## Background
A rental firm hires out lifting gear to shopfitters, joiners and sign makers. Their panels now take two people to move, and backs and edges suffer. The firm wants a hand-guided vacuum panel lifter that hangs from an overhead rail and lets one person do the job. Hirers change every week, knock the gear about and seldom read instructions.

## Goals
- Lift smooth, airtight panels of up to 120 kg, held level.
- Take panels from 800 x 800 mm to 2,200 x 1,250 mm, with no more than 250 mm hanging beyond the gripped area.
- Lift through 1,500 mm at up to 500 mm/s, 200 times a day.
- Let the operator stand at the panel's long edge, with hands 700 to 1,800 mm above the floor for panels from floor level to 1,500 mm.
- Make it impossible to release a panel that is still hanging.
- If the air supply fails, the load must stay up, and the grip must last five minutes (EN 13155) against a leak of 0.6 l/min.
- Let the depot renew wearing parts with hand tools.

## Constraints
- Compressed air at 7 bar is the only supply; there is no electricity at the rail.
- The customer's rail has two trolleys, set to any spacing and rated 250 kg each. A snagged panel must not overload them.
- Whatever stays up under the rail may be 850 mm long at most, to fit the firm's transport racks.
- The whole lifter may weigh 55 kg without a panel.
- Halls are dry but dusty.
- Volume is 150 a year. Build cost is to stay under €3,500, with no more than €5,000 of dedicated tooling in all.

The designer's answer:

## What hangs on the rope
I allow 30 kg for the gripper, so the rope lifts 150 kg, or 1,472 N. A hirer may also lean on the handle; I take 250 N there.

## 1,500 mm of lift from a body under 850 mm
Air is the only supply, so a cylinder lifts.

| Layout | Length under the rail | Result |
|---|---|---|
| Upright cylinder, direct | over 1,500 mm tall | takes the headroom |
| Lying cylinder, 2 rope falls | 1,144 mm | too long |
| 3 falls | 894 mm | too long |
| 4 falls | 769 mm | chosen |

Four falls need a stroke of 1,500 / 4 = 375 mm. The bore is 130 mm: 0.6 MPa x 13,273 mm² = 7,964 N. With 15% lost in sheaves and seals, 7,964 x 0.85 / 4 = 1,692 N reaches the rope. A 120 mm bore would give 1,442 N, too little.

The tackle runs inside the pressurised barrel, so the rope leaves through a lip seal. It has a smooth polyamide jacket for that. Its 4 mm core bends round 80 mm sheaves, 20 times its diameter, because of the 200 lifts a day. At stall the rope sees 7,964 / 4 = 1,991 N against 9.4 kN.

The rope leaves directly under one hanger, so that trolley takes nearly everything. A regulator at 6 bar limits a snagged pull to 1,991 N. With half of the 17 kg cylinder and chains that makes 211 kg. At the full 7 bar it would be 245 kg, above the 230 kg of the hanger eye.

Barrel and caps are aluminium. In steel, the barrel and tail cap alone would add about 11 kg to a 47 kg lifter and break the 55 kg limit.

## Cups for a small panel and a large one
Four fixed cups that suit an 800 mm panel would leave 700 mm hanging at each end of a 2,200 mm one. Four cups in line would leave about 500 mm at each side. I choose an H-frame: two cross arms slide on a beam, and two cup holders slide on each arm. The lips span from 670 x 725 mm to 1,870 x 1,275 mm.

Beam and arms are 45 mm square steel tube with a 2 mm wall. Half the panel at the outer setting bends the beam at its flange with 589 N x 780 mm; over 4,498 mm³ that is 102 MPa, against 355 MPa yield. Arms, cups and the beam itself add about 15 MPa (estimate). Every lift loads the flange's weld this way, so its fatigue life must be worked out. Hand levers clamp the sleeves, and stop screws keep them on their tubes if a lever is left loose.

Each cup seals on an inner lip of 156 mm. At -70 kPa, four hold 4 x 19,113 mm² x 0.07 = 5,352 N, 4.5 times the panel's weight. The up control works only from that vacuum, or when the cups are open to the air.

## Keeping the grip without air
A separate vacuum tank would add weight and joints. The beam is welded airtight instead, and holds 41 x 41 x 1,824 mm = 3.1 litres. Cups and hoses bring this to an estimated 4.3 litres. The up control waits for -70 kPa in the manifold that all four cups share, because from -50 kPa the grip would last only 2.4 minutes. From -70 kPa it lasts (70 - 15.4) x 4.3 / 101 / 0.6 = 3.9 minutes.

That is still too little, so a 3.1 litre tank must be added after all: 70 - 3 x 101 / 7.4 = 29 kPa left, 15 needed. The reserve also needs a wider line, its size to be worked out. The beam's 4 mm tube empties it more slowly than the cups, so on a first grip, with air still in the beam, the up control can open before the reserve is ready.

## Knowing that the panel is down
Cylinder pressure can't tell: at the bottom of the stroke a panel can hang on the end stops with no pressure in the barrel. So the load is sensed where the rope meets the gripper. The lifting lug passes the mast's top and hangs on a nut inside. When the rope slackens, a spring draws the lug down 4 mm, and a pin in the nut presses a valve that lets the release signal through.

## A handle that follows the operator
A fixed handle would move through 1,500 mm, but the hands have only 1,100 mm. The handle therefore hinges through 62 degrees. Its bar lies 702 mm from the pivot; lowered, it stands 83 mm outside a 1,250 mm panel. A 600 mm arm would end inside the edge.

| Motion | Needs | Has |
|---|---|---|
| Lift | 1,472 N; with 8 kg of changes 158 x 9.81 = 1,550 N | 1,692 N |
| Sheave bearing | 2 x 1,991 = 3,982 N | 4,750 N static |
| Handle stays put | about 16 Nm (estimate) | 2 faces x 2,200 N x 0.4 x 11.4 mm = 20 Nm |
| Lower handle stop | 250 x 702 / 28 = 6.3 kN | 12 mm pin at about 660 MPa, hardened to 48 HRC (about 1,600 MPa) |
| Lug stays up, empty | spring pulls 208 N down | gripper weighs 294 N |
| Yaw | by hand | thrust bearing 51100, half a turn each way |

## Made without dies
At 150 a year a casting die of, say, €20,000 would cost €133 a lifter in the first year and break the tooling limit. The pieces come from tube, bar and sheet. The only dedicated forming tool is the mandrel for the spun head cover.

| Pieces | Material | Process and what it asks |
|---|---|---|
| Barrel | aluminium 6063-T6 | drawn tube, ends turned; caps held by rings, not by threads |
| Caps, piston, sheaves | aluminium 6061-T6 | turned, then drilled or pocketed where needed |
| Beam, arms, sleeves, mast, handle arm | S355 tube | sawn, drilled, welded; stock sections |
| Flanges, lever pads | S355 | laser-cut, then drilled |
| Control box back and lid, hinge fork | S235 sheet | laser-cut and folded |
| Valve tray, box cover | stainless 304 | laser-cut and folded |
| Lug, lug nut, swivel eye | C45 | turned, milled |
| Hinge pins | stainless 420 | turned, hardened, ground |
| Rope guide | acetal | turned; bell mouth for a slanting rope |

The main bought parts are the cups, valves, ejector, bearings, seals, rope, chains and clamp levers.

## Air lines that fail safe
Three tubes run in one sheath, coiled round the rope: up signal, supply and down signal. The coil is tied at both ends, which keeps its pull off the fittings. Every lifting and lowering valve needs pressure to open, so a cut tube stops the load. A holding valve screwed into the head plate traps the air in the barrel. Four 18 mm hoses feed the cups, with slack for the widest setting.

## Assembly and depot service
1. Build both sheave sets, and screw them to head plate and piston.
2. Reeve the rope, slide the piston in and close the barrel.
3. Strap on the valve box; fit hangers and chains.
4. Weld and paint the frame. Load nut, spring and lug into the mast, then bolt it to the beam.
5. Slide on arms and holders; fit ejector, control box and handle.
6. Clamp the rope's plain end in its cone terminal and link the gripper.

The rope comes with its upper anchor swaged on. Because the lower end is plain, rope, seal and guide can be renewed with hand tools. Cups unscrew, and the handle's friction is reset with one screw.

Sheave bearings and handle bushes are pressed in, and the depot has no press. It therefore stocks sheaves with their bearings fitted. Old bushes are driven or prised out, and an M10 screw with washers, kept in the depot's kit, draws new ones in: 15 Nm pulls with 15 / (0.2 x 0.010) = 7,500 N, against about 4,000 N (estimate) for a hinge bush.

## Check against the brief
| Target | Verdict |
|---|---|
| 120 kg | to be tested: 1,692 N, with losses guessed, against 1,472 N, or 1,550 N if all 8 kg of changes hang on the rope; a hirer who leans on the handle with 250 N stops the rise |
| Held level | missed for light panels, to be tested for the rest: a heavy, centred panel hangs nearly level; a light or off-centre one tips and is steadied by the handle; besides the counterweight below, centring marks on beam and arms must be added |
| Panel sizes, 250 mm overhang | met: smallest span 670 x 725 mm, overhang 165 mm |
| 1,500 mm lift | missed by 4 mm: the rope moves 4 x 375 mm, but setting down takes up 4 mm of it; the stop rods must be 1 mm shorter |
| 500 mm/s | to be tested: takes 1.66 l/s x 7 = 700 l/min of free air, plus the ejector's; the fill valve passes 900 at the usual 1 bar of drop, but 120 kg leaves only 7 - 5.2 = 1.8 bar for all valves and tubes, and 6 - 5.2 = 0.8 bar of it for those after the regulator; their sizes must be worked out |
| 200 lifts a day | rope life to be tested; fatigue of the beam's flange weld to be worked out |
| Hands 700 to 1,800 mm | met: 814 mm with the panel on the floor, 1,607 mm at the top |
| No release while hanging | not yet: the interlock senses a slack rope, and a beam that lands on a rack slackens it with the panel still hanging; a second condition for release must be worked out, then tested |
| Load stays up without air | holding valve provided; seal leakage to be tested |
| Grip for five minutes | missed at worst: just enough from -90 kPa (about 19 kPa left, 15 needed), but only about 3.9 minutes if air fails at -70 kPa, and less on a first grip with air still in the beam; tank and wider line to be worked out |
| Hand tools | met: cups, rope and seals need no press; sheaves are stocked with bearings fitted, and a screw draws handle bushes in with 7,500 N, about 4,000 N needed |
| 7 bar air only | met |
| Trolleys, 250 kg | met: 211 kg when snagged |
| 850 mm | met: 769 mm |
| 55 kg | 47 kg by estimate, without the changes below; to be weighed with them |
| Dust | valve box and control box covered, sheaves inside the barrel; to be tested |
| Cost and tooling | not costed: build and tooling must be priced before release; stock tube, laser-cut sheet, bought valves and the absence of dies serve it |

Weak spots remain. The empty gripper tips about 5 degrees toward the operator; the tank must hang opposite the handle as a counterweight, its mass and place to be worked out. All cups share one vacuum circuit, so one bad lip drains them all; beam and tank must each serve one diagonal pair through its own valves, and a pair then holds 2 x 19,113 x 0.07 = 2,676 N. The up control must then wait for -70 kPa in both pairs. A gauge and an indicator are the only warning, with no sound; a whistle with its own air bottle must be added, its trigger and the bottle's size to be worked out. If a load drops off, only the throttle in the tail cap slows the piston; an overspeed brake is needed, its force and length to be worked out and tested. Over an 800 mm panel the 1,830 mm beam stands out 515 mm at each end, where it can hit people; whether the firm takes that is still to be asked.

## A lost grip still drops the panel
The model that follows has no tank with its wider line, no counterweight, no second vacuum circuit, no second condition for release, no centring marks, no shortened stop rods, no whistle and no overspeed brake yet. All of them hold up its release, the balancing included, and they share the 8 kg left under 55 kg.

design.py (build123d, millimetres) builds the pieces and their assembly, and ends with product, the parts list, where each made piece names the folder of its shop programs. Its other words: bodies: what moves as one, the first standing still; joins: how the copies of a body hold; joints: a tree, each at 0 in the pose drawn; stops: copies that meet at the end of a range; couples: gears, screws, belts and cables; followers: pushed along until they touch; springs: their two ends; cables: drawn only; order: each copy with the way it comes from, and how far; show: about six seconds of the product at work; stands: false if it is held, hung or bolted down; mounted: what a wall, door or bench holds; carries: the load of its use; yearly: how many are made in a year; spec: the ratings, loads, sizes and flows of such a product; drives: what moves each axis; tools: tool points with their payload. Part 1 of 4:

FILE: design.py
"""Pneumatic vacuum panel lifter for 120 kg: an H-frame with four cups on the rope of a lifting cylinder."""

from collections import namedtuple
from math import acos, asin, atan2, cos, degrees, hypot, pi, radians, sin, sqrt, tan

from build123d import *


# ---------------------------------------------------------------- threads and holes
Thread = namedtuple("Thread", "d pitch core")
M3, M4, M5, M6 = Thread(3, 0.5, 2.5), Thread(4, 0.7, 3.3), Thread(5, 0.8, 4.2), Thread(6, 1, 5)
M8, M10, M12_FINE = Thread(8, 1.25, 6.8), Thread(10, 1.5, 8.5), Thread(12, 1, 11)
M16_FINE, M16, M22 = Thread(16, 1, 15), Thread(16, 1.5, 14.5), Thread(22, 1.5, 20.5)
M25, M26, M40 = Thread(25, 1.5, 23.5), Thread(26, 1.5, 24.5), Thread(40, 1.5, 38.5)
G14, G38, G12 = Thread(13.16, 1.337, 11.8), Thread(16.66, 1.337, 15.25), Thread(20.96, 1.814, 19)  # ISO 228: G1/4, G3/8, G1/2
Drilling = namedtuple("Drilling", "at way d depth thread length point sink", defaults=(None, 0, 140, 0))
RIGHT, LEFT, BACK, FRONT, UP, DOWN = (1, 0, 0), (-1, 0, 0), (0, 1, 0), (0, -1, 0), (0, 0, 1), (0, 0, -1)
PORT_DEPTH, FITTING_THREAD = 9.2, 7  # threads that hold air or vacuum are set in sealant, other fixed threads in locking compound
PANEL_HOLE = 22.3  # IEC 60947-5-1 panel cut-out
CLINCH_HOLE, CLINCH_BODY = {M3: 4.2, M4: 5.4, M5: 6.4}, {M3: (6.3, 1.5), M4: (7.9, 2), M5: (8.7, 2)}  # self-clinching nuts, of the hardened grade in stainless sheet
RIVET_NUT_D, RIVET_NUT_HEAD, RIVET_NUT_L = 7, 8, 14  # flush, closed-end M5 rivet nuts in tube walls


def tapped(at, way, thread, length, depth=None):
    return Drilling(at, way, thread.core, depth or length + 2 * thread.pitch, thread, length)


def spot_face(at, way, d, depth):
    return Drilling(at, way, d, depth, point=180)


def rivet_nut_hole(at, way):
    return Drilling(at, way, RIVET_NUT_D, 4, sink=RIVET_NUT_HEAD)


# ---------------------------------------------------------------- axes
LIP_HEIGHT = 20  # cup lips over the underside of the board's frame; gripper heights count from the lips
CYLINDER_Z, CYLINDER_YAW = 1545, -37
LIFT_UP, LIFT_DOWN, LIFT_SPEED = 450, 1050, 500
FALLS = 4  # rope tackle
CUP_X, CUP_X_MIN = 820, 220
CUP_Y, CUP_Y_MIN, CUP_Y_MAX = 460, 247.5, 522.5
PIVOT_Y, PIVOT_Z, HANDLE_DROOP, HANDLE_SWING, HANDLE_REACH = -44, 335, 19, 62, 702
SUPPLY_BAR, LIFT_BAR, TACKLE_EFFICIENCY = 7, 6, 0.85

# ---------------------------------------------------------------- lifting cylinder (z along the barrel from the rope, y up)
BARREL_D, BARREL_L, BORE = 140, 588, 130
CAP_D, HEAD_HALF, TAIL_T = 168, 14, 40
SPIGOT_D, SPIGOT_L = BORE - 0.2, 16
ORING_ROOT, ORING_AT, ORING_W = 125.2, 6, 4  # groove for an O-ring 125 x 3
SNAP_ROOT, SNAP_AT, SNAP_W, SNAP_T = 137, 12.5, 2.65, 2.5  # retaining rings in DIN 471 groove widths carry the flange rings
RING_BORE, RING_T, BOLT_R = 140.6, 10, 77  # its six screws take 3 N m each
BOLT_SPOTS = [(BOLT_R * cos(radians(a)), BOLT_R * sin(radians(a))) for a in range(30, 360, 60)]
HEAD_FACE, TAIL_AT, HANGER_AT = HEAD_HALF + SPIGOT_L, HEAD_HALF + BARREL_L, 16
COVER_T, COVER_L, COVER_R, COVER_STEP, COVER_END = 1.5, 48.5, 3, 3, -60
PILLAR_SPOTS, PILLAR_L = [(42, 42), (-42, -42)], -HEAD_HALF - COVER_END - COVER_T
TAIL_RECESS_D, TAIL_RECESS = 72, 36
ROPE_D, ROPE_CORE = 5, 4  # 7 x 19 rope of 9.4 kN in a smooth polyamide jacket, which is stripped where it is swaged
SHEAVE_R, SHEAVE_D, SHEAVE_W, SHEAVE_PITCH = 40, 90, 14, 16
GROOVE_R, GROOVE_OPENING, GROOVE_LIP = 2.7, 45, 1  # ISO 16625 rope groove, 1.5 diameters deep
PISTON_TWIST = -degrees(asin(SHEAVE_PITCH / (2 * SHEAVE_R)))  # the rope holds the piston turned so, and all four falls run parallel to the barrel
ROPE_OFFSET, ANCHOR_SPOT = SHEAVE_PITCH, (-SHEAVE_PITCH, -38)  # the falls load the piston on its axis
ANCHOR_L, ANCHOR_JACKET, ANCHOR_CORE = 43, 2, 41  # 39 mm of bare core are swaged in the anchor
ANCHOR_POTTING = 0.15  # epoxy round the jacket's end keeps the cylinder's air out of the rope's strands
BEARING_BORE, BEARING_D, BEARING_W, BEARING_SHOULDER = 17, 40, 12, 36  # 6203: 4750 N static, against 3980 N at stall
SPACER_D, SPACER_BORE, SPACER_L = 22, 17.1, SHEAVE_PITCH - BEARING_W
BLOCK_T, BLOCK_W, BLOCK_H, BLOCK_SCREW, AXLE_H = 12, 52, 28, 18, 11.5
ROPE_AT = HEAD_FACE + AXLE_H - SHEAVE_R
BLOCK_OFFSET = SHEAVE_PITCH + (SPACER_L + BLOCK_T) / 2
AXLE_PLAY = 0.3
AXLE_L, CLIP_AT, CLIP_W, CLIP_ROOT = 67, BLOCK_OFFSET + (BLOCK_T + AXLE_PLAY) / 2, 1.1, 16.2  # DIN 471 grooves
POCKET_W, POCKET_L, POCKET_R, POCKET_DEPTH = 33, 104, 9, 37
PISTON_D, PISTON_L = 129, 50
BAND_ROOT, BAND_W, BAND_AT, SEAL_ROOT, SEAL_W, SEAL_AT = 127, 8, (4, 38), 116, 8, 21
BUFFER_D, BUFFER_L, BUFFER_OFFSET, STUD_L = 25, 10, 51, 12
TAIL_BUFFERS = [(x * BUFFER_OFFSET, y * BUFFER_OFFSET) for x, y, _ in (LEFT, RIGHT, FRONT, BACK)]  # four share the piston's full thrust
PISTON_AT = TAIL_AT - SPIGOT_L - BUFFER_L - PISTON_L - LIFT_UP / FALLS
ROD_D, ROD_L = 16, PISTON_AT - LIFT_DOWN / FALLS - BUFFER_L - HEAD_FACE
GUIDE_D, GUIDE_HEAD, GUIDE_FLATS = 20, 12, 17
GUIDE_THREAD, GUIDE_BORE, GLAND_D, GLAND_L = 19, 5.5, 10, 4
GUIDE_MOUTH, GUIDE_FLARE = 13, 30  # a bell mouth of this radius bears the rope up to 29 degrees off plumb
GUIDE_NOSE, GUIDE_FLOOR = 23.5, 24  # the flat floor of the guide's hole keeps the seal in its gland
RELIEF = 3  # width of thread reliefs
RIM_SEAT, SIDE_SEAT = 79, 82
AIR_SEAT, AIR_RISE, AIR_DEPTH = 76, 24, 54  # the air port opens into the pocket clear of the exit sheave
HANGER_COLLAR, HANGER_COLLAR_H, HANGER_RING, HANGER_BORE, HANGER_SHANK = 25, 8, 45, 25, 17  # DIN 580 M10
HANGER_SEAT = HANGER_COLLAR + 0.5
EYE_H = (HANGER_RING + HANGER_BORE - M10.d) / 2  # to the shackle's pin
SLING_SHANK = 21  # DIN 444 M10 x 40
CAP_R = CAP_D / 2


def block_holes(middle, z, way):
    return [tapped((middle + s * BLOCK_OFFSET, t * BLOCK_SCREW, z), way, M6, 14) for s in (-1, 1) for t in (-1, 1)]


def rim_port(across, z, way, seat, face, thread, length, depth=None, **more):
    """A spot-faced, tapped hole in the rim of a cap."""
    foot = Vector(across, 0, z)
    return [spot_face(tuple(foot - Vector(way) * CAP_R), way, face, CAP_R - seat),
            tapped(tuple(foot - Vector(way) * seat), way, thread, length, depth)._replace(**more)]


def hanger_seat(z):
    """Over the rope: a full seat for the eye bolt's collar, and room for its ring."""
    return [spot_face((ROPE_OFFSET, CAP_R, z), FRONT, 30, 2), *rim_port(ROPE_OFFSET, z, FRONT, RIM_SEAT, HANGER_SEAT, M10, HANGER_SHANK + 2.5)]


HEAD_HOLES = [
    *[tapped((x, y, HEAD_HALF), DOWN, M6, 17) for x, y in BOLT_SPOTS],
    *block_holes(SHEAVE_PITCH / 2, HEAD_FACE, DOWN),
    *[tapped((s * BUFFER_OFFSET, 0, HEAD_FACE), DOWN, M8, STUD_L + 2) for s in (-1, 1)],
    *[tapped((x, y, -HEAD_HALF), UP, M5, 10) for x, y in PILLAR_SPOTS],
    tapped((*ANCHOR_SPOT, -HEAD_HALF), UP, M10, 15),
    Drilling((*ANCHOR_SPOT, HEAD_FACE), DOWN, 7, 28),
    *hanger_seat(ROPE_AT),
    *rim_port(ROPE_OFFSET, ROPE_AT, BACK, RIM_SEAT, 21, M16, GUIDE_THREAD + 2.5, GUIDE_FLOOR, point=180),  # rope guide
    Drilling((ROPE_OFFSET, -RIM_SEAT, ROPE_AT), BACK, 7, 32),
    spot_face((CAP_R, AIR_RISE, 0), LEFT, 21, CAP_R - AIR_SEAT),
    tapped((AIR_SEAT, AIR_RISE, 0), LEFT, G14, PORT_DEPTH, AIR_DEPTH),
    *rim_port(0, 0, RIGHT, SIDE_SEAT, 20, M10, SLING_SHANK + 2.5),  # eye of the safety sling
]
TAIL_HOLES = [
    *[tapped((x, y, 0), UP, M6, 17) for x, y in BOLT_SPOTS],
    *[tapped((x, y, -SPIGOT_L), UP, M6, STUD_L + 2) for x, y in TAIL_BUFFERS],
    *hanger_seat(HANGER_AT),
]
TAIL_PORT = tapped((0, 0, TAIL_T), DOWN, G14, PORT_DEPTH, TAIL_T + SPIGOT_L - TAIL_RECESS + 1)
PISTON_HOLES = block_holes(0, 0, UP)
BLOCK_HOLES = [Drilling((0, s * BLOCK_SCREW, BLOCK_H), DOWN, 6.6, BLOCK_H + 1) for s in (-1, 1)]
BLOCK_SEAT = Drilling((BLOCK_T / 2, 0, AXLE_H), LEFT, BEARING_BORE + 0.02, BLOCK_T + 1)
ROD_HOLE = tapped((0, 0, ROD_L), DOWN, M6, STUD_L + 2)

# ---------------------------------------------------------------- valve box on the barrel
SKIN = 1.5  # stainless sheet; every fold has an inside radius of one thickness
TRAY_L, TRAY_W, TRAY_H, TRAY_AT = 150, 180, 58, (197, -12, 85)
LID_LIP, LID_SCREW_Z, TRIM_HOLE = 14, 51, (48, 30, 8)
SADDLE_L, SADDLE_W, SADDLE_T, SADDLE_X = 160, 50, 2, 202
SADDLE_H = TRAY_AT[2] - sqrt((BARREL_D / 2) ** 2 - (SADDLE_W / 2 - SADDLE_T) ** 2)
STRAP_W, STRAP_T, STRAP_OFFSET, STRAP_Z = 12, 0.8, 61, 71
TIE_W, TIE_T = 5, 1.2
BASE_W, BASE_L, BASE_H, BASE_X = 100, 170, 28, -16  # drilled sub-base
LANE_UP, LANE_AIR, LANE_DOWN, LANE_VENT, GALLERY_Z, PORT_Y = -40, -15, 10, 35, 17, 67
RELAY_W, RELAY_L, VALVE_H, RELAY_PORT, RELAY_SCREW, VALVE_BORE = 38, 58, 22, 12, 23, 6
REGULATOR_W, REGULATOR_L, REGULATOR_Y = 70, 22, 44
PILOT_TAP, PILOT_EXIT = (LANE_DOWN, -50), (46, 36)  # where the down pilot leaves the sub-base, and the tray's back wall
GROMMET_HOLE, SENSE_L = 9, 11
HOLD_L, HOLD_OUTLET, HOLD_PILOT = 48, (26, 20), (20, 38)  # holding valve on the head plate's port: reach and height of its two sockets
HALF_LANE = (LANE_AIR - LANE_UP) / 2
RELAY_X = (LANE_UP + HALF_LANE, LANE_DOWN + HALF_LANE)
VALVE_SCREWS = [*[(x, s * RELAY_SCREW) for x in RELAY_X for s in (-1, 1)], *[(LANE_AIR + s * HALF_LANE, REGULATOR_Y) for s in (-1, 1)]]
LANES = (LANE_UP, LANE_AIR, LANE_DOWN)
BASE_PORTS = [*[(x, -PORT_Y) for x in LANES], (LANE_AIR, PORT_Y)]
BASE_SCREWS = [(38, -60), (38, 60), (RELAY_X[0], -42)]
BASE_PLUGS = [*[(x, -1) for x in LANES], (LANE_UP, 1), (LANE_AIR, 1)]
GALLERY_L = BASE_L / 2 - RELAY_PORT + 4
BASE_HOLES = [
    *[tapped((x, s * BASE_L / 2, GALLERY_Z), (0, -s, 0), M10, 12.5, BASE_L / 2 + 1 if x == LANE_AIR else GALLERY_L) for x, s in BASE_PLUGS],
    tapped((LANE_DOWN, BASE_L / 2, GALLERY_Z), FRONT, G14, PORT_DEPTH),
    Drilling((LANE_DOWN, BASE_L / 2, GALLERY_Z), FRONT, M10.core, GALLERY_L),
    tapped((BASE_W / 2, 0, GALLERY_Z), LEFT, G14, PORT_DEPTH, 19),
    *[tapped((x, y, 0), UP, G14, PORT_DEPTH, GALLERY_Z - 1) for x, y in BASE_PORTS],
    *[tapped((x, y, 0), UP, M5, 10) for x, y in BASE_SCREWS],
    *[Drilling((x, y, BASE_H), DOWN, VALVE_BORE, BASE_H - GALLERY_Z) for x, y in [
        *[(x, s * RELAY_PORT) for x in (LANE_UP, LANE_DOWN) for s in (-1, 1)], (LANE_AIR, 0), (LANE_VENT, 0), (LANE_UP, REGULATOR_Y), (LANE_DOWN, REGULATOR_Y)]],
    tapped((*PILOT_TAP, BASE_H), DOWN, M5, 6.2, BASE_H - GALLERY_Z),
    *[tapped((x, y, BASE_H), DOWN, M4, 9.5) for x, y in VALVE_SCREWS],
]
FITTING_L, FITTING_HEX, ELBOW_H, ELBOW_L, SOCKET = 24, 6, 16, 24, 12
LONG_HEX = 14  # the cylinder elbow's hexagon stands 9 mm out of the tray for a spanner
PILOT_D, AIR_D, SUCTION_D = 4, 8, 10  # ISO 14743 push-in tube sizes
COLLET_D = {PILOT_D: 9, AIR_D: 14}
PIPE_D, PIPE_WALL, PIPE_R, PIPE_RUN, PIPE_RISE = 12, 2, 24, 226, 52
STAY_T, STAY_W, STAY_H, STAY_X, STAY_SCREW = 14, 32, 25, 50, 11  # a stay carries the pipe and its shut-off valve
STAY_HOLES = [*[tapped((0, s * STAY_SCREW, 0), DOWN, M4, 8) for s in (-1, 1)], Drilling((STAY_T / 2, 0, SKIN - ELBOW_H), LEFT, PIPE_D + 0.2, STAY_T + 1)]
COCK_L = 50

# ---------------------------------------------------------------- chains, coil and swivel
CHAIN_LINKS, CHAIN_PITCH, CHAIN_LEAN = 8, 76, 3
HOOK_WIRE, HOOK_R, HOOK_EYE_R, HOOK_EYE_WIRE = 9, 18, 9, 6
HOOK_DROP = CHAIN_PITCH - 2
BOW_R, BOW_Z, BOW_WIRE, BOW_JAW = 18, 28, 8, 7
SLING_W, SLING_H, SLING_EYE = 122, 152, 19
COIL_R, COIL_HOSE = 68, 24
COIL_TURNS = [(8, 792), (12, 842), (16, 897), (22, 961), (28, 1043), (35, 1133), (42, 1226), (48, 1332), (56, 1450)]  # sideways drift, height
COIL_HUNG, COIL_TIED = 92, 0.75  # ties take the coil's pull and twist: its top hangs this far under the barrel's axis, and its lowest turn is tied at this share
LUG_T, LUG_HOLE, LUG_Z = 8, 14, 779
LINK_WIRE, LINK_R, LINK_STRAIGHT, LINK_GAP, LINK_NUT = 8, 14, 64, 12, 24
LINK_SEAT = sqrt((LINK_R - LINK_WIRE / 2) ** 2 - (LUG_T / 2) ** 2) + LUG_HOLE / 2  # from a hole's centre to the centre of the link's bend
LINK_Z = LUG_Z + LINK_SEAT + LINK_STRAIGHT / 2
SWIVEL_D, SWIVEL_L, SWIVEL_ROOF, SWIVEL_THREAD = 32, 50, 8, 24
LOCK_PIN_D, LOCK_PIN_L, LOCK_PIN_Z = 4, 30, 16  # a spring pin keeps the eye from unscrewing
EYE_D, EYE_COLLAR, EYE_DROP, EYE_L = 30, 6, 23, 38
SWIVEL_Z = 2 * LINK_Z - LUG_Z + EYE_DROP
THRUST_BORE, THRUST_D, THRUST_H = 10, 24, 9  # 51100
THRUST_Z = SWIVEL_Z + SWIVEL_L - SWIVEL_ROOF - THRUST_H
SPINDLE_D, SPINDLE_L, SPINDLE_FLATS, SPINDLE_HEAD, SPINDLE_STUD = 9.98, SWIVEL_ROOF + THRUST_H + 1, 17, 6, 13
TERMINAL_L, TERMINAL_GRIP = 42, 25  # the rope's plain end passes seal and guide, and is clamped by the terminal's cone
TERMINAL_Z = THRUST_Z + SPINDLE_L
LOCK_HOLE = Drilling((SWIVEL_D / 2, 0, LOCK_PIN_Z), LEFT, LOCK_PIN_D, SWIVEL_D + 1)  # drilled through housing and eye screwed together; listed with each
EYE_HOLE = Drilling((LUG_T / 2, 0, -EYE_DROP), LEFT, LUG_HOLE, LUG_T + 1)

# ---------------------------------------------------------------- H-frame
Tube = namedtuple("Tube", "size wall radius")
FRAME_TUBE, SLEEVE_TUBE, MAST_TUBE, HANDLE_TUBE = Tube(45, 2, 4), Tube(50, 2, 4), Tube(30, 2.5, 5), Tube(30, 2, 4)  # EN 10305-5, sleeves without inner seam
BEAM_L, ARM_L, SLEEVE_L = 1824, 990, 160
END_CAP, END_CAP_T, END_CAP_R = 43, 3, 4
PAD, PAD_T, PAD_R = 42, 14, 6
SHOE_D, SHOE_T, SHOE_SEAT, SHOE_RECESS = 35, 5, 36, 3.5  # a shoe spreads the lever's thrust to the tube's side walls
CUP_D, CUP_BODY_D, CUP_H, CUP_BOSS_D, CUP_BOSS_H, CUP_PLATE_D, CUP_PLATE_Z = 230, 156, 24, 73, 35, 146, (14, 20)
STEM_FLATS, STEM_HEX, STEM_LOWER, STEM_UPPER, STEM_BORE = 24, 8, 13, 12, 8
STEM_BLOCK, STEM_BLOCK_H, STEM_PORT_Z = 28, 44, 26
STEM_OFFSET, HOLDER_STOP = 60, -60  # along the sleeve from its lever
STEM_BLOCK_Z = CUP_BOSS_H + STEM_HEX
HOLDER_Z = STEM_BLOCK_Z + STEM_BLOCK_H + SLEEVE_TUBE.size / 2
CLAMP_SHIFT = (SLEEVE_TUBE.size - FRAME_TUBE.size) / 2 - SLEEVE_TUBE.wall  # a tight lever draws the sleeve up against its tube
ARM_Z = HOLDER_Z - CLAMP_SHIFT
CARRIER_Z = ARM_Z + (FRAME_TUBE.size + SLEEVE_TUBE.size) / 2
BEAM_Z = CARRIER_Z - CLAMP_SHIFT
STOP_HEAD = 8.5
BEAM_STOPS = [s * x for s in (-1, 1) for x in (CUP_X + (SLEEVE_L + STOP_HEAD) / 2, CUP_X_MIN - (SLEEVE_L + STOP_HEAD) / 2)]
BEAM_HOLES = [rivet_nut_hole((x, 0, -FRAME_TUBE.size / 2), UP) for x in BEAM_STOPS]
RESERVE_HOLE = Drilling((0, 0, FRAME_TUBE.size / 2), DOWN, 8, 4)  # the beam is welded airtight, and its 3 litres are the vacuum reserve
SLOT_W, SLOT_L = 7, CUP_Y_MAX - CUP_Y_MIN + M5.d  # the holder's stop screw runs under the arm
SLOT_AT = (CUP_Y_MAX + CUP_Y_MIN) / 2 - STEM_OFFSET + HOLDER_STOP
WELD_NUT_FLATS, WELD_NUT_H, WELD_COLLAR_D, WELD_COLLAR_H = 10, 4, 6.9, 0.7  # DIN 929 M5
STOP_HOLE = Drilling((HOLDER_STOP, 0, -SLEEVE_TUBE.size / 2), UP, 7, 4)  # takes the centring collar of a DIN 929 M5 weld nut
PAD_HOLES = [spot_face((0, 0, 0), UP, SHOE_SEAT, SHOE_RECESS), tapped((0, 0, PAD_T), DOWN, M10, PAD_T)]
STEM_BLOCK_HOLES = [
    tapped((0, 0, 0), UP, G38, STEM_UPPER + 2.2, STEM_UPPER + 4.5),
    Drilling((0, 0, 0), UP, STEM_BORE, STEM_PORT_Z),
    *[tapped((0, s * STEM_BLOCK / 2, STEM_PORT_Z), (0, -s, 0), G14, PORT_DEPTH, STEM_BLOCK / 2 + 1) for s in (-1, 1)],
]
LEVER_STUD, LEVER_L, LEVER_RISE = 16, 82, 17
HOSE_D, HOSE_ELBOW_OUT, HOSE_ELBOW_UP, HOSE_TAIL_L = 18, 32, 54, 36
CORNERS = [(-1, -1), (-1, 1), (1, -1), (1, 1)]
BEAM_LEVER_TURN, HOLDER_LEVER_TURN = (0, 0), (82, 44, -13, 5)

# ---------------------------------------------------------------- mast, ejector and control box
MAST_TOP, MAST_HALF, MAST_CAP_T = 748, MAST_TUBE.size / 2, 8
FLANGE, FLANGE_T, FLANGE_R, FLANGE_PITCH = 80, 8, 5, 62
SPRING_PIN_D, FLANGE_PIN_L = 5, 14  # two spring pins locate the mast
MAST_BORE = MAST_TUBE.size - 2 * MAST_TUBE.wall
FLANGE_Z = BEAM_Z + FRAME_TUBE.size / 2
MAST_Z = FLANGE_Z + 2 * FLANGE_T
MAST_L = MAST_TOP - MAST_Z
# The lug hangs in the mast on a nut. When the rope goes slack a spring draws it down, and its pin presses the load-sensing valve
LUG_D, LUG_COLLAR, LUG_TOP, LUG_STROKE, LUG_PLAY = 28, 3, 15, 4, 0.2
LUG_COLLAR_Z = MAST_TOP + MAST_CAP_T + LUG_STROKE
LUG_NUT, LUG_NUT_L, LUG_NUT_CORNERS = MAST_BORE - 1, 50, 32  # the mast has no inner seam
SPRING_WIRE, SPRING_D, SPRING_COILS, SPRING_FREE, SPRING_L = 2.5, 18.5, 7, 45, 30
LUG_NUT_Z, SPRING_Z = MAST_TOP - LUG_NUT_L, MAST_TOP - SPRING_L
TRIP_Z, TRIP_PIN_L, TRIP_WINDOW = LUG_NUT_Z + 6, 50, 11
SPRING_SEAT, LUG_NUT_TAP = spot_face((0, 0, LUG_NUT_L), DOWN, SPRING_D + 1, SPRING_L), tapped((0, 0, 0), UP, M12_FINE, LUG_NUT_L - SPRING_L + 2)
LUG_NUT_PIN_HOLE = Drilling((0, LUG_NUT / 2, TRIP_Z - LUG_NUT_Z), FRONT, SPRING_PIN_D, LUG_NUT + 1)
LUG_EYE_HOLE = Drilling((LUG_T / 2, 0, LUG_Z - LUG_COLLAR_Z), LEFT, LUG_HOLE, LUG_T + 1)
LUG_PIN_HOLE = Drilling((0, M12_FINE.d / 2, TRIP_Z - LUG_COLLAR_Z), FRONT, SPRING_PIN_D + 0.5, M12_FINE.d + 1)  # it meets the nut's hole every half turn
BRACKET_L = 121
MANIFOLD_W, MANIFOLD_L, MANIFOLD_H, MANIFOLD_Y, MANIFOLD_SCREW = 30, 44, 103, 52, 13
MANIFOLD_Z = MAST_TOP - MAST_TUBE.size - MANIFOLD_H
MANIFOLD_PORTS, SENSE_PORT = (57, 19), 38
MANIFOLD_HOLES = [
    tapped((0, 0, 0), UP, G14, PORT_DEPTH, 11.4),
    Drilling((0, 0, 0), UP, 10, MANIFOLD_PORTS[0] + 7),
    *[tapped((s * MANIFOLD_W / 2, 0, z), (-s, 0, 0), G14, PORT_DEPTH, MANIFOLD_W / 2 + 1) for s in (-1, 1) for z in MANIFOLD_PORTS],
    tapped((-MANIFOLD_W / 2, 0, SENSE_PORT), RIGHT, M5, 7, MANIFOLD_W / 2),
    *[tapped((0, s * MANIFOLD_SCREW, MANIFOLD_H), DOWN, M6, 12) for s in (-1, 1)],
]
BRACKET_HOLES = [Drilling((MANIFOLD_Y - MAST_HALF + s * MANIFOLD_SCREW, 0, MAST_HALF), DOWN, d, depth)
                 for d, depth in ((6.6, MAST_TUBE.size + 1), (11, 4)) for s in (-1, 1)]  # the screws pass the top wall and clamp the lower one
PLATE_T, PLATE_W, PLATE_NECK, PLATE_FLANGE, PLATE_Y = 3, 67, 36, 22, MAST_HALF + BRACKET_L
GUARD_Z, GUARD_H, GUARD_DEPTH, GUARD_SCREWS, GUARD_SCREW_IN = 450, 160, 112, (8, 80, 152), 15
EJECTOR_W, EJECTOR_T, EJECTOR_H, EJECTOR_Z, EJECTOR_PORT, EJECTOR_SCREWS = 44, 40, 110, 530, 11, (24, 62)
EJECTOR_Y = PLATE_Y - EJECTOR_T / 2
FILTER_L, RELEASE_W, RELEASE_L, CHECK_L = 55, 28, 40, 30  # filter, release valve and check valve hang in line under the manifold
RELEASE_PORTS, TUBE_HOLE = (14, 30), 8  # pilot and reserve, down from the filter; both tubes run into the mast
RELEASE_Z = MANIFOLD_Z - FILTER_L
PILOT_Z, RESERVE_Z = (RELEASE_Z - drop for drop in RELEASE_PORTS)
PLATE_HOLES = [
    *[Drilling((s * PLATE_W / 2, z, GUARD_SCREW_IN), (-s, 0, 0), CLINCH_HOLE[M4], PLATE_T + 1) for s in (-1, 1) for z in GUARD_SCREWS],
    *[Drilling((0, EJECTOR_Z - GUARD_Z + z, PLATE_T), DOWN, CLINCH_HOLE[M5], PLATE_T + 1) for z in EJECTOR_SCREWS],
]
BOX_W, BOX_DEPTH, BOX_Z, BOX_TOP, BOX_T = 110, 112, 438, 760, 2
BOX_H = BOX_TOP - BOX_T - BOX_Z
BACK_W, BACK_FLANGE, SHELF, BOX_LIP, LID_PLAY = BOX_W - 2 * SKIN, 22, 92, 12, 0.5
BOX_SCREWS, BOX_SCREW_IN, COVER_GAP, MAST_SCREWS = (24, 163, 298), 13, 4, (45, 215)
LOGIC_W, LOGIC_H, LOGIC_T, LOGIC_SCREW, COLLET_H = 88, 24, 26, 39, 3
Logic = namedtuple("Logic", "z ports")  # height over the box's floor; push-in ports from left to right, with their tubes
DISTRIBUTOR = Logic(282, dict(levers=AIR_D, sensor=PILOT_D, inlet=AIR_D, buttons=PILOT_D, memory=AIR_D))
LOAD_SENSOR = Logic(236, dict(inlet=PILOT_D, outlet=PILOT_D))
VACUUM_SENSOR = Logic(194, dict(indicator=PILOT_D, cups=PILOT_D, outlet=PILOT_D, gauge=PILOT_D, inlet=PILOT_D))
SHUTTLE = Logic(162, dict(holding=PILOT_D, released=PILOT_D, outlet=PILOT_D))
GATE = Logic(130, dict(outlet=AIR_D, pilot=PILOT_D, inlet=AIR_D))
MEMORY = Logic(86, dict(ejector=AIR_D, grip=PILOT_D, released=PILOT_D, reset=PILOT_D, vent=PILOT_D, inlet=AIR_D))
LOGIC_VALVES = [DISTRIBUTOR, LOAD_SENSOR, VACUUM_SENSOR, SHUTTLE, GATE, MEMORY]
PLUNGER_D, PLUNGER_L = 8, 25
LOOM_D, SHEATH_D, BUNDLE_D = 13, 22, 18
LOOM_GLAND_L, LOOM_GLAND_THREAD = 26, 8  # the tubes pass the glands uncut
LOOM_SPOTS = [(-32, 38), (30, 72), (22, 38)]  # buttons, lever valve, ejector: across, and out from the mast
GROMMET_X, GROMMET_Z = -40, MANIFOLD_Z + SENSE_PORT - BOX_Z
INDICATOR_Z, GAUGE_Z = 217, 110
BULKHEADS = [(-30, 72), (0, 78), (30, 84)]
BACK_HOLES = [
    *[Drilling((s * BACK_W / 2, z, BOX_SCREW_IN), (-s, 0, 0), CLINCH_HOLE[M4], BOX_T + 1) for s in (-1, 1) for z in BOX_SCREWS],
    *[Drilling((s * LOGIC_SCREW, z, BOX_T), DOWN, CLINCH_HOLE[M4], BOX_T + 1) for s in (-1, 1) for z, _ in LOGIC_VALVES],
]
MAST_HOLES = [rivet_nut_hole((BOX_Z + z - MAST_Z, 0, MAST_HALF), DOWN) for z in MAST_SCREWS]
MAST_PASSAGES = [Drilling((TRIP_Z - LUG_STROKE / 2 - MAST_Z, 0, MAST_HALF), DOWN, TRIP_WINDOW, 4),
                 Drilling((PILOT_Z - MAST_Z, 0, MAST_HALF), DOWN, TUBE_HOLE, MAST_TUBE.size + 1),
                 Drilling((RESERVE_Z - MAST_Z, 0, -MAST_HALF), UP, TUBE_HOLE, 4)]
TIE_HOLE, TIE_PITCH = 6, 14

# ---------------------------------------------------------------- handle
FORK_W, FORK_H, FORK_T, FORK_DEPTH, FORK_Z = 88, 100, 6, 85, 338
CLAMP_W, CLAMP_H, CLAMP_DEPTH, CLAMP_WEB, CLAMP_SCREW, CLAMP_OFFSET, CLAMP_PLAY, CLAMP_R = 56, 28, 30, 8, 21.5, 30, 0.5, 3  # screws at 4 N m
PIN_HOLE, PIN_PLAY = 12, 0.04
PIN_D = PIN_HOLE - PIN_PLAY
BOSS_D, BOSS_BORE, BUSH_L = 35, 14, 15
FRICTION_D, FRICTION_T, PRESSURE_T = 33, 2, 2  # the pivot pin's left screw sets the two friction faces to 20 N m, and locking compound keeps it so
DISC_D, DISC_BORE, DISC_T, DISC_H = 25, 12.2, 1.5, 1.75  # DIN 2093 A25, 2.05 high when free; a pair on the left, and one under the pivot pin's head
BOSS_L = FORK_W - 2 * (FORK_T + 2 * DISC_H + PRESSURE_T + FRICTION_T)
PIVOT_SEAT, PIVOT_TAKE_UP = 16, 1.5  # the pivot pin's head slides in the right cheek, and its tip ends this far inside the left one
PIVOT_HEAD_D, PIVOT_TIP, PIVOT_SHOULDER = PIVOT_SEAT - PIN_PLAY, PIVOT_TAKE_UP - FORK_W / 2, BOSS_L / 2 + FRICTION_T + PRESSURE_T + DISC_H
PIVOT_RELIEF_D, PIVOT_RELIEF_W = 11.5, 1  # run-out for the grinding wheel
STOP_PAD_L, STOP_PAD_W, STOP_PAD_T, LOWER_STOP, UPPER_STOP = 18, 22, 3, 28, 36  # a pad takes the lower stop's thrust
BAR_D, BAR_WALL, BAR_L, GRIP_L = 25, 4, 562, 138
BAR_SEAT, BAR_SEAT_L = 11, 68  # flats keep the controls from rocking
BAR_SLEEVE_D, BAR_SLEEVE_BORE, BAR_SLEEVE_L = 35, 26, 106
BAR_BUSH_D, BAR_BUSH_L, BAR_BUSH_FLANGE = 28, 19.5, 1.5
COPE_AT = 12
CONTROL_TILT, BUTTON_X, LEVER_VALVE_X, CONTROL_SCREW = 35, -112, 112, 15
BUTTON_BOX_W, BUTTON_BOX_L, BUTTON_BOX_H, BUTTON_BOX_NOSE, BUTTON_CHIN, BUTTON_HEEL = 66, 74, 52, 12, 13, 20
PANEL_PLAY = 0.4  # between the button panel and each side of its shell
CHIN_SCREW, CHIN_SCREW_AT, CHIN_TAB = 24, 10, 13.5  # across, and down the chin from the face
BUTTON_PITCH, BUTTON_DROP, BUTTON_TRAVEL, BUTTON_L, BUTTON_PORT = 30, 21, 3, 40, 5  # IEC 60947-5-1 spacing
BEZEL = 29.6
HAND_VALVE = (52, 70, 50)
HAND_LEVER_X, HAND_LEVER_Y, HAND_LEVER_DROPS, HAND_LEVER_SWING = -20, -22, (12, 38), 5
BAR_SCREWS = [x + s * CONTROL_SCREW for x in (BUTTON_X, LEVER_VALVE_X) for s in (-1, 1)]
SLEEVE_SCREWS = (-24, 24)  # two screws pin the bar in its sleeve
BAR_HOLES = [*[Drilling((x, 0, BAR_D / 2), DOWN, 5.5, BAR_D + 1) for x in BAR_SCREWS], *[Drilling((x, 0, -BAR_D / 2), UP, 4.2, BAR_WALL + 2) for x in SLEEVE_SCREWS]]
BAR_SLEEVE_HOLES = [tapped((-BAR_SLEEVE_D / 2, 0, z), RIGHT, M4, 8) for z in SLEEVE_SCREWS]
PIN_HOLES = [tapped((0, 0, s * FORK_W / 2), (0, 0, -s), M8, 14) for s in (-1, 1)]
PIVOT_HOLES = [PIN_HOLES[0]._replace(at=(0, 0, PIVOT_TIP)), PIN_HOLES[1]]


def beside_handle(along, side, rise, pad=0):
    """Y and z of a cross pin that the handle arm touches when it rises at this angle."""
    off, a = side * (pad + (HANDLE_TUBE.size + PIN_D) / 2), radians(rise)
    return PIVOT_Y - along * cos(a) + off * sin(a), PIVOT_Z + along * sin(a) + off * cos(a)


PIN_SPOTS = [(PIVOT_Y, PIVOT_Z), beside_handle(LOWER_STOP, -1, -HANDLE_DROOP, STOP_PAD_T), beside_handle(UPPER_STOP, 1, HANDLE_SWING - HANDLE_DROOP)]
PRESSURE_EAR = (PIN_SPOTS[1][0] - PIVOT_Y, PIN_SPOTS[1][1] - PIVOT_Z)
FORK_HOLES = [
    Drilling((FORK_W / 2, PIVOT_Z - FORK_Z, -PIVOT_Y - MAST_HALF), LEFT, PIVOT_SEAT, FORK_T + 1),
    *[Drilling((FORK_W / 2, z - FORK_Z, -y - MAST_HALF), LEFT, PIN_HOLE, FORK_W + 1) for y, z in PIN_SPOTS],
    *[tapped((s * CLAMP_SCREW, t * CLAMP_OFFSET, 0), UP, M6, 8) for s in (-1, 1) for t in (-1, 1)],
]

# ---------------------------------------------------------------- the board that is lifted
BOARD_L, BOARD_W, BOARD_T, BOARD_AT, BOARD_RIM, BOARD_LEDGE = 2210, 1290, 1, (30, -45), 16, 56
FRAME_LINES, LEDGE_LINES, LINE_W, LINE_DEPTH = (-15, -5), (14, 28, 42), 2, 0.8


# ================================================================ features
def facing(at, way, across=None):
    """A place whose z axis points this way."""
    return Location(Plane(origin=at, x_dir=across, z_dir=way))


def turned(outline, mode=Mode.ADD):
    """Revolves (radius, z) corners about z."""
    with BuildSketch(Plane.XZ) as half:
        Polygon(*outline, align=None)
    revolve(half.sketch, Axis.Z, mode=mode)


def rod(d, start, end, mode=Mode.ADD, on=Plane.XY):
    with BuildSketch(on.offset(start)) as section:
        Circle(d / 2)
    extrude(section.sketch, end - start, mode=mode)


def bore(d, start, end, on=Plane.XY):
    rod(d, start, end, Mode.SUBTRACT, on)


def hexagon(flats, start, end, mode=Mode.ADD, on=Plane.XY):
    with BuildSketch(on.offset(start)) as section:
        RegularPolygon(flats / 2, 6, major_radius=False)
    extrude(section.sketch, end - start, mode=mode)


def slab(length, width, start, end, radius=0, at=(0, 0), mode=Mode.ADD, on=Plane.XY):
    with BuildSketch(on.offset(start)) as section:
        with Locations(at):
            RectangleRounded(length, width, radius) if radius else Rectangle(length, width)
    extrude(section.sketch, end - start, mode=mode)


def groove(root, outside, start, width):
    turned([(root / 2, start), (outside / 2 + 1, start), (outside / 2 + 1, start + width), (root / 2, start + width)], Mode.SUBTRACT)


def stud(thread, shoulder, length):
    """Outline of a threaded end, from its relief at the shoulder to its chamfered tip."""
    way, root = length / abs(length), thread.core / 2 - 0.3
    edge, tip = thread.d / 2 - root, shoulder + length
    return [(root, shoulder), (root, shoulder + way * RELIEF), (thread.d / 2, shoulder + way * RELIEF), (thread.d / 2, tip - way * edge), (root, tip)]


def square_tube(tube, start, end):
    """A hollow section along x."""
    slab(tube.size, tube.size, start, end, tube.radius, on=Plane.YZ)
    slab(tube.size - 2 * tube.wall, tube.size - 2 * tube.wall, start, end, tube.radius - tube.wall, mode=Mode.SUBTRACT, on=Plane.YZ)


def drill(*holes):
    """Drilled, spot-faced and tapped holes, with the drill's point."""
    for h in holes:
        r = h.d / 2
        mouth = [(h.thread.d / 2, 0), (h.thread.d / 2, h.length), (r, h.length)] if h.thread else [(r, 0)]
        mouth = [(h.sink / 2, 0), (r, h.sink / 2 - r)] if h.sink else mouth
        with BuildSketch(Plane(facing(h.at, h.way) * Rot(90, 0, 0))) as half:
            Polygon((0, 0), *mouth, (r, h.depth), (0, h.depth + r * tan(radians(90 - h.point / 2))), align=None)
        revolve(half.sketch, Axis(h.at, h.way), mode=Mode.SUBTRACT)


def fold(middle, out, width, leg, t, up=UP, angle=90):
    """A bend and its straight leg, on the sheet's edge whose outer side has this middle."""
    a, plane = radians(angle), Plane(origin=middle, x_dir=out, z_dir=Vector(out).cross(Vector(up)))
    inner, outer = (Vector(r * sin(a), 2 * t - r * cos(a)) for r in (t, 2 * t))
    run = Vector(cos(a), sin(a)) * leg
    with BuildSketch(plane) as section:
        with BuildLine():
            CenterArc((0, 2 * t), 2 * t, -90, angle)
            Polyline(outer, outer + run, inner + run, inner)
            CenterArc((0, 2 * t), t, -90, angle)
            Line((0, t), (0, 0))
        make_face()
    extrude(section.sketch, width / 2, both=True)


def channel(width, start, end, height, t):
    """A web on z = 0 that runs along y, with both edges folded up."""
    slab(width - 4 * t, end - start, 0, t, at=(0, (start + end) / 2))
    for s in (-1, 1):
        fold((s * (width / 2 - 2 * t), (start + end) / 2, 0), (s, 0, 0), end - start, height - 2 * t, t)


def pierce(d, spots, on, reach):
    """Plain holes, this far to both sides of a plane."""
    with BuildSketch(on) as holes:
        with Locations(*spots):
            Circle(d / 2)
    extrude(holes.sketch, reach, both=True, mode=Mode.SUBTRACT)


def wire(path, d, mode=Mode.ADD):
    with BuildSketch(Plane(origin=path @ 0, z_dir=path % 0)) as section:
        Circle(d / 2)
    sweep(section.sketch, path, mode=mode)


# ================================================================ lifting cylinder
BARREL_OUTSIDE = [(BARREL_D / 2 - 0.5, 0), (BARREL_D / 2, 0.5), (BARREL_D / 2, BARREL_L - 0.5), (BARREL_D / 2 - 0.5, BARREL_L)]
BARREL_INSIDE = [(BORE / 2 + 1, 0), (BORE / 2, 3), (BORE / 2, BARREL_L - 3), (BORE / 2 + 1, BARREL_L)]


def make_barrel():
    with BuildPart() as barrel:
        turned(BARREL_OUTSIDE + BARREL_INSIDE[::-1])
        for z in (SNAP_AT, BARREL_L - SNAP_AT - SNAP_W):
            groove(SNAP_ROOT, BARREL_D, z, SNAP_W)
    return barrel.part


STEP_R = CAP_R - COVER_T - 0.4
HEAD_OUTSIDE = [(STEP_R - 0.5, -HEAD_HALF), (STEP_R, 0.5 - HEAD_HALF), (STEP_R, COVER_STEP - HEAD_HALF), (CAP_R, COVER_STEP - HEAD_HALF),
                (CAP_R, HEAD_HALF - 1), (CAP_R - 1, HEAD_HALF), (SPIGOT_D / 2, HEAD_HALF), (SPIGOT_D / 2, HEAD_FACE - 1), (SPIGOT_D / 2 - 1, HEAD_FACE)]


def make_head_plate():
    with BuildPart() as plate:
        turned([(0, -HEAD_HALF), *HEAD_OUTSIDE, (0, HEAD_FACE)])
        groove(ORING_ROOT, SPIGOT_D, HEAD_HALF + ORING_AT, ORING_W)
        slab(POCKET_W, POCKET_L, HEAD_FACE - POCKET_DEPTH, HEAD_FACE, POCKET_R, (SHEAVE_PITCH / 2, 0), Mode.SUBTRACT)
        drill(*HEAD_HOLES)
        slab(HANGER_SEAT, CAP_R - RIM_SEAT, ROPE_AT, HEAD_HALF, at=(ROPE_OFFSET, (CAP_R + RIM_SEAT) / 2), mode=Mode.SUBTRACT)  # the seat opens toward the barrel
    return plate.part


TAIL_OUTSIDE = [(SPIGOT_D / 2 - 1, -SPIGOT_L), (SPIGOT_D / 2, 1 - SPIGOT_L), (SPIGOT_D / 2, 0), (CAP_R - 1, 0), (CAP_R, 1), (CAP_R, TAIL_T - 2), (CAP_R - 2, TAIL_T)]


def make_tail_cap():
    with BuildPart() as cap:
        turned([(0, -SPIGOT_L), *TAIL_OUTSIDE, (0, TAIL_T)])
        groove(ORING_ROOT, SPIGOT_D, -ORING_AT - ORING_W, ORING_W)
        bore(TAIL_RECESS_D, -SPIGOT_L, TAIL_RECESS - SPIGOT_L)
        drill(*TAIL_HOLES, TAIL_PORT)
    return cap.part


RING_HOLES = [Drilling((x, y, RING_T), DOWN, 6.6, RING_T + 1) for x, y in BOLT_SPOTS]


def make_flange_ring():
    with BuildPart() as ring:
        with BuildSketch():
            Circle(CAP_R)
            Circle(RING_BORE / 2, mode=Mode.SUBTRACT)
        extrude(amount=RING_T)
        drill(*RING_HOLES)
    return ring.part


COVER_HOLES = [Drilling((x, y, 0), UP, 5.5, COVER_T + 1) for x, y in PILLAR_SPOTS]


def make_head_cover():
    with BuildPart() as cover:
        rod(CAP_D, 0, COVER_L)
        fillet(cover.edges().sort_by(Axis.Z)[0], COVER_R + COVER_T)
        offset(amount=-COVER_T, openings=cover.faces().sort_by(Axis.Z)[-1])
        drill(*COVER_HOLES)
    return cover.part


PISTON_OUTSIDE = [(PISTON_D / 2 - 1, 0), (PISTON_D / 2, 1), (PISTON_D / 2, PISTON_L - 1), (PISTON_D / 2 - 1, PISTON_L)]
PISTON_GROOVES = [*[(BAND_ROOT, PISTON_D, z, BAND_W) for z in BAND_AT], (SEAL_ROOT, PISTON_D, SEAL_AT, SEAL_W)]


def make_piston():
    with BuildPart() as piston:
        turned([(0, 0), *PISTON_OUTSIDE, (0, PISTON_L)])
        for sizes in PISTON_GROOVES:
            groove(*sizes)
        slab(POCKET_W, POCKET_L, 0, POCKET_DEPTH, POCKET_R, mode=Mode.SUBTRACT)
        drill(*PISTON_HOLES)
    return piston.part


SHEAVE_SEAT_R, GROOVE_ROOT_R = BEARING_D / 2 - 0.01, SHEAVE_R - ROPE_D / 2  # N7 seat and a shoulder for the turning outer ring
SHEAVE_OUTSIDE = [(SHEAVE_D / 2 - 0.5, -SHEAVE_W / 2), (SHEAVE_D / 2, 0.5 - SHEAVE_W / 2), (SHEAVE_D / 2, SHEAVE_W / 2 - 0.5), (SHEAVE_D / 2 - 0.5, SHEAVE_W / 2)]
SHEAVE_INSIDE = [(BEARING_SHOULDER / 2, -SHEAVE_W / 2), (BEARING_SHOULDER / 2, -BEARING_W / 2), (SHEAVE_SEAT_R, -BEARING_W / 2),
                 (SHEAVE_SEAT_R, SHEAVE_W / 2 - 0.5), (SHEAVE_SEAT_R + 0.5, SHEAVE_W / 2)]


def make_sheave():
    centre, flank = GROOVE_ROOT_R + GROOVE_R, radians(GROOVE_OPENING / 2)
    foot = Vector(centre - GROOVE_R * sin(flank), GROOVE_R * cos(flank))
    mouth = Vector(SHEAVE_D / 2, foot.Y + (SHEAVE_D / 2 - foot.X) * tan(flank))
    with BuildPart() as sheave:
        with BuildSketch(Plane.XZ) as section:
            Polygon(*SHEAVE_OUTSIDE, *SHEAVE_INSIDE[::-1], align=None)
            with BuildLine():
                Polyline(foot, mouth, (mouth.X, -mouth.Y), (foot.X, -foot.Y))
                ThreePointArc((foot.X, -foot.Y), (GROOVE_ROOT_R, 0), foot)
            make_face(mode=Mode.SUBTRACT)
            fillet([v for v in section.vertices() if abs(v.X - mouth.X) + abs(abs(v.Y) - mouth.Y) < 0.01], GROOVE_LIP)
        revolve(axis=Axis.Z)
    return sheave.part


AXLE_OUTSIDE = [(BEARING_BORE / 2 - 0.8, -AXLE_L / 2), (BEARING_BORE / 2, 0.8 - AXLE_L / 2), (BEARING_BORE / 2, AXLE_L / 2 - 0.8), (BEARING_BORE / 2 - 0.8, AXLE_L / 2)]
AXLE_GROOVES = [(CLIP_ROOT, BEARING_BORE, z, CLIP_W) for z in (CLIP_AT, -CLIP_AT - CLIP_W)]


def make_sheave_axle():
    with BuildPart() as axle:
        turned([(0, -AXLE_L / 2), *AXLE_OUTSIDE, (0, AXLE_L / 2)])
        for sizes in AXLE_GROOVES:
            groove(*sizes)
    return axle.part


def make_ring(inside, outside, height):
    with BuildPart() as ring:
        with BuildSketch():
            Circle(outside / 2)
            Circle(inside / 2, mode=Mode.SUBTRACT)
        extrude(amount=height)
    return ring.part


def make_sheave_spacer():
    return make_ring(SPACER_BORE, SPACER_D, SPACER_L)


def make_axle_block():
    with BuildPart() as block:
        slab(BLOCK_T, BLOCK_W, 0, BLOCK_H)
        drill(*BLOCK_HOLES, BLOCK_SEAT)
    return block.part


ROD_OUTSIDE = [*stud(M8, 0, -STUD_L)[::-1], (ROD_D / 2, 0), (ROD_D / 2, ROD_L - 0.5), (ROD_D / 2 - 0.5, ROD_L)]


def make_stop_rod():
    with BuildPart() as stop:
        turned([(0, -STUD_L), *ROD_OUTSIDE, (0, ROD_L)])
        drill(ROD_HOLE)
    return stop.part


GUIDE_STUD = stud(M16, 0, -GUIDE_THREAD)[::-1]
GUIDE_OUTSIDE = [(GUIDE_STUD[0][0], -GUIDE_NOSE), *GUIDE_STUD, (GUIDE_D / 2, 0), (GUIDE_D / 2, GUIDE_HEAD - 1), (GUIDE_D / 2 - 1, GUIDE_HEAD)]
GUIDE_HOLES = [Drilling((0, 0, -GUIDE_NOSE), UP, GUIDE_BORE, GUIDE_NOSE + GUIDE_HEAD + 1), spot_face((0, 0, -GUIDE_NOSE), UP, GLAND_D, GLAND_L)]
THROAT_Z = GUIDE_HEAD - sqrt(GUIDE_FLARE ** 2 - (GUIDE_FLARE - (GUIDE_MOUTH - GUIDE_BORE) / 2) ** 2)

def make_rope_guide():
    mouth, throat = (GUIDE_MOUTH / 2, GUIDE_HEAD), (GUIDE_BORE / 2, THROAT_Z)
    with BuildPart() as guide:
        turned([(0, -GUIDE_NOSE), *GUIDE_OUTSIDE, (0, GUIDE_HEAD)])
        drill(*GUIDE_HOLES)
        with BuildSketch(Plane.XZ):
            with BuildLine():
                Polyline(mouth, (0, GUIDE_HEAD), (0, THROAT_Z), throat)
                TangentArc(throat, mouth, tangent=(0, 1))
            make_face()
        revolve(axis=Axis.Z, mode=Mode.SUBTRACT)
        for s in (-1, 1):
            slab(GUIDE_D, GUIDE_D, GUIDE_HEAD / 2, GUIDE_HEAD, at=(s * (GUIDE_FLATS + GUIDE_D) / 2, 0), mode=Mode.SUBTRACT)
    return guide.part


# ================================================================ valve box
def make_saddle():
    with BuildPart() as saddle:
        channel(SADDLE_W, -SADDLE_L / 2, SADDLE_L / 2, SADDLE_H, SADDLE_T)
        with BuildSketch(Plane.YZ):
            with Locations(*[(s * STRAP_OFFSET, TRAY_AT[2] - STRAP_Z - 1.25) for s in (-1, 1)]):
                Rectangle(STRAP_W + 2, 2.5)
        extrude(amount=SADDLE_W, both=True, mode=Mode.SUBTRACT)
    return saddle.part


def make_valve_tray():
    with BuildPart() as tray:
        channel(TRAY_L, 2 * SKIN - TRAY_W / 2, TRAY_W / 2 - 2 * SKIN, TRAY_H, SKIN)
        for s in (-1, 1):
            fold((0, s * (TRAY_W / 2 - 2 * SKIN), 0), (0, s, 0), TRAY_L - 4 * SKIN, TRAY_H - 3 * SKIN, SKIN)
        pierce(21, [(BASE_X + x, y) for x, y in BASE_PORTS], Plane.XY, SKIN)
        pierce(5.5, [(BASE_X + x, y) for x, y in BASE_SCREWS], Plane.XY, SKIN)
        pierce(5, [(STAY_X, PORT_Y + s * STAY_SCREW) for s in (-1, 1)], Plane.XY, SKIN)
        pierce(21, [(BASE_X + LANE_DOWN, SKIN + GALLERY_Z)], Plane.XZ.offset(-TRAY_W / 2), SKIN)
        pierce(GROMMET_HOLE, [PILOT_EXIT], Plane.XZ.offset(-TRAY_W / 2), SKIN)
        pierce(TRIM_HOLE[2], [TRIM_HOLE[:2]], Plane.XZ.offset(TRAY_W / 2), SKIN)  # the vent valve breathes out here
        pierce(CLINCH_HOLE[M4], [(0, LID_SCREW_Z)], Plane.XZ, TRAY_W)
    return tray.part


def make_valve_lid():
    with BuildPart() as lid:
        channel(TRAY_W + 2 * SKIN, -TRAY_L / 2, TRAY_L / 2, LID_LIP, SKIN)
        pierce(4.5, [(0, TRAY_H + SKIN - LID_SCREW_Z)], Plane.YZ, TRAY_W)
    return lid.part


def make_sub_base():
    with BuildPart() as base:
        slab(BASE_W, BASE_L, 0, BASE_H)
        drill(*BASE_HOLES)
    return base.part


def make_pipe_stay():
    with BuildPart() as stay:
        slab(STAY_T, STAY_W, -STAY_H, 0)
        drill(*STAY_HOLES)
    return stay.part


def make_supply_pipe():
    with BuildPart() as pipe:
        with BuildLine(Plane.XZ) as path:
            FilletPolyline((0, 0), (PIPE_RUN, 0), (PIPE_RUN, PIPE_RISE), radius=PIPE_R)
        with BuildSketch(Plane.YZ):
            Circle(PIPE_D / 2)
            Circle(PIPE_D / 2 - PIPE_WALL, mode=Mode.SUBTRACT)
        sweep(path=path.wire())
    return pipe.part


# ================================================================ swivel
SEAT_R, SEAT_Z = THRUST_D / 2 + 0.02, SWIVEL_L - SWIVEL_ROOF
HOUSING_OUTSIDE = [(SWIVEL_D / 2 - 0.5, 0), (SWIVEL_D / 2, 0.5), (SWIVEL_D / 2, SWIVEL_L - 4), (SWIVEL_D / 2 - 4, SWIVEL_L)]
HOUSING_INSIDE = [(M26.core / 2, 0), (M26.core / 2, SEAT_Z - 6), (SEAT_R, SEAT_Z - 5), (SEAT_R, SEAT_Z)]
HOUSING_HOLE, HOUSING_TAP = Drilling((0, 0, 0), UP, 10.5, SWIVEL_L + 1), tapped((0, 0, 0), UP, M26, SWIVEL_THREAD + 3)


def make_swivel_housing():
    with BuildPart() as housing:
        turned([*HOUSING_OUTSIDE, (0, SWIVEL_L), (0, SEAT_Z), *HOUSING_INSIDE[::-1]])
        drill(HOUSING_HOLE, HOUSING_TAP, LOCK_HOLE)
    return housing.part


SPINDLE_OUTSIDE = [(SPINDLE_D / 2, 0), (SPINDLE_D / 2, SPINDLE_L), *stud(M8, SPINDLE_L, SPINDLE_STUD)]


def make_swivel_spindle():
    with BuildPart() as spindle:
        hexagon(SPINDLE_FLATS, -SPINDLE_HEAD, 0)
        turned([(0, 0), *SPINDLE_OUTSIDE, (0, SPINDLE_L + SPINDLE_STUD)])
    return spindle.part


EYE_OUTSIDE = [(EYE_D / 2 - 7, -EYE_L), (EYE_D / 2, 7 - EYE_L), (EYE_D / 2, 0), *stud(M26, 0, SWIVEL_THREAD)]


def make_swivel_eye():
    with BuildPart() as eye:
        turned([(0, -EYE_L), *EYE_OUTSIDE, (0, SWIVEL_THREAD)])
        for s in (-1, 1):
            slab(EYE_D, EYE_D, -EYE_L, -EYE_COLLAR, at=(s * (LUG_T + EYE_D) / 2, 0), mode=Mode.SUBTRACT)
        drill(EYE_HOLE, LOCK_HOLE)
    return eye.part


# ================================================================ H-frame
def make_main_beam():
    with BuildPart() as beam:
        square_tube(FRAME_TUBE, -BEAM_L / 2, BEAM_L / 2)
        drill(*BEAM_HOLES, RESERVE_HOLE)
    return beam.part


def make_cross_arm():
    with BuildPart() as arm:
        square_tube(FRAME_TUBE, -ARM_L / 2, ARM_L / 2)
        with BuildSketch():
            with GridLocations(2 * SLOT_AT, 0, 2, 1):
                SlotOverall(SLOT_L, SLOT_W)
        extrude(amount=-FRAME_TUBE.size, mode=Mode.SUBTRACT)
    return arm.part


def make_end_cap():
    with BuildPart() as cap:
        slab(END_CAP, END_CAP, 0, END_CAP_T, END_CAP_R)
    return cap.part


def make_beam_sleeve():
    with BuildPart() as sleeve:
        square_tube(SLEEVE_TUBE, -SLEEVE_L / 2, SLEEVE_L / 2)
        bore(SHOE_SEAT, 0, SLEEVE_TUBE.size)
    return sleeve.part


def make_holder_sleeve():
    with BuildPart() as sleeve:
        square_tube(SLEEVE_TUBE, -SLEEVE_L / 2, SLEEVE_L / 2)
        bore(SHOE_SEAT, 0, SLEEVE_TUBE.size)
        drill(STOP_HOLE)
    return sleeve.part


def make_lever_pad():
    with BuildPart() as pad:
        slab(PAD, PAD, 0, PAD_T, PAD_R)
        drill(*PAD_HOLES)
    return pad.part


def make_clamp_shoe():
    with BuildPart() as shoe:
        rod(SHOE_D, 0, SHOE_T)
    return shoe.part


def make_stem_block():
    with BuildPart() as block:
        slab(STEM_BLOCK, STEM_BLOCK, 0, STEM_BLOCK_H)
        drill(*STEM_BLOCK_HOLES)
    return block.part


STEM_ENDS = stud(G12, 0, -STEM_LOWER), stud(G38, STEM_HEX, STEM_UPPER)
STEM_HOLE = Drilling((0, 0, -STEM_LOWER), UP, STEM_BORE, STEM_LOWER + STEM_HEX + STEM_UPPER + 2)


def make_cup_stem():
    with BuildPart() as stem:
        hexagon(STEM_FLATS, 0, STEM_HEX)
        for end in STEM_ENDS:
            turned([(0, end[0][1]), *end, (0, end[-1][1])])
        drill(STEM_HOLE)
    return stem.part


# ================================================================ mast and boxes
FLANGE_SPOTS = [(s * FLANGE_PITCH / 2, t * FLANGE_PITCH / 2, FLANGE_T) for s, t in CORNERS]
FLANGE_PIN_HOLES = [Drilling((0, s * FLANGE_PITCH / 2, FLANGE_T), DOWN, SPRING_PIN_D, FLANGE_T + 1) for s in (-1, 1)]
FLANGE_HOLES = [*[Drilling(at, DOWN, 9, FLANGE_T + 1) for at in FLANGE_SPOTS], *FLANGE_PIN_HOLES]
BEAM_FLANGE_HOLES = [*[tapped(at, DOWN, M8, FLANGE_T + 3) for at in FLANGE_SPOTS], *FLANGE_PIN_HOLES, tapped((0, 0, FLANGE_T), DOWN, M5, FLANGE_T + 2)]
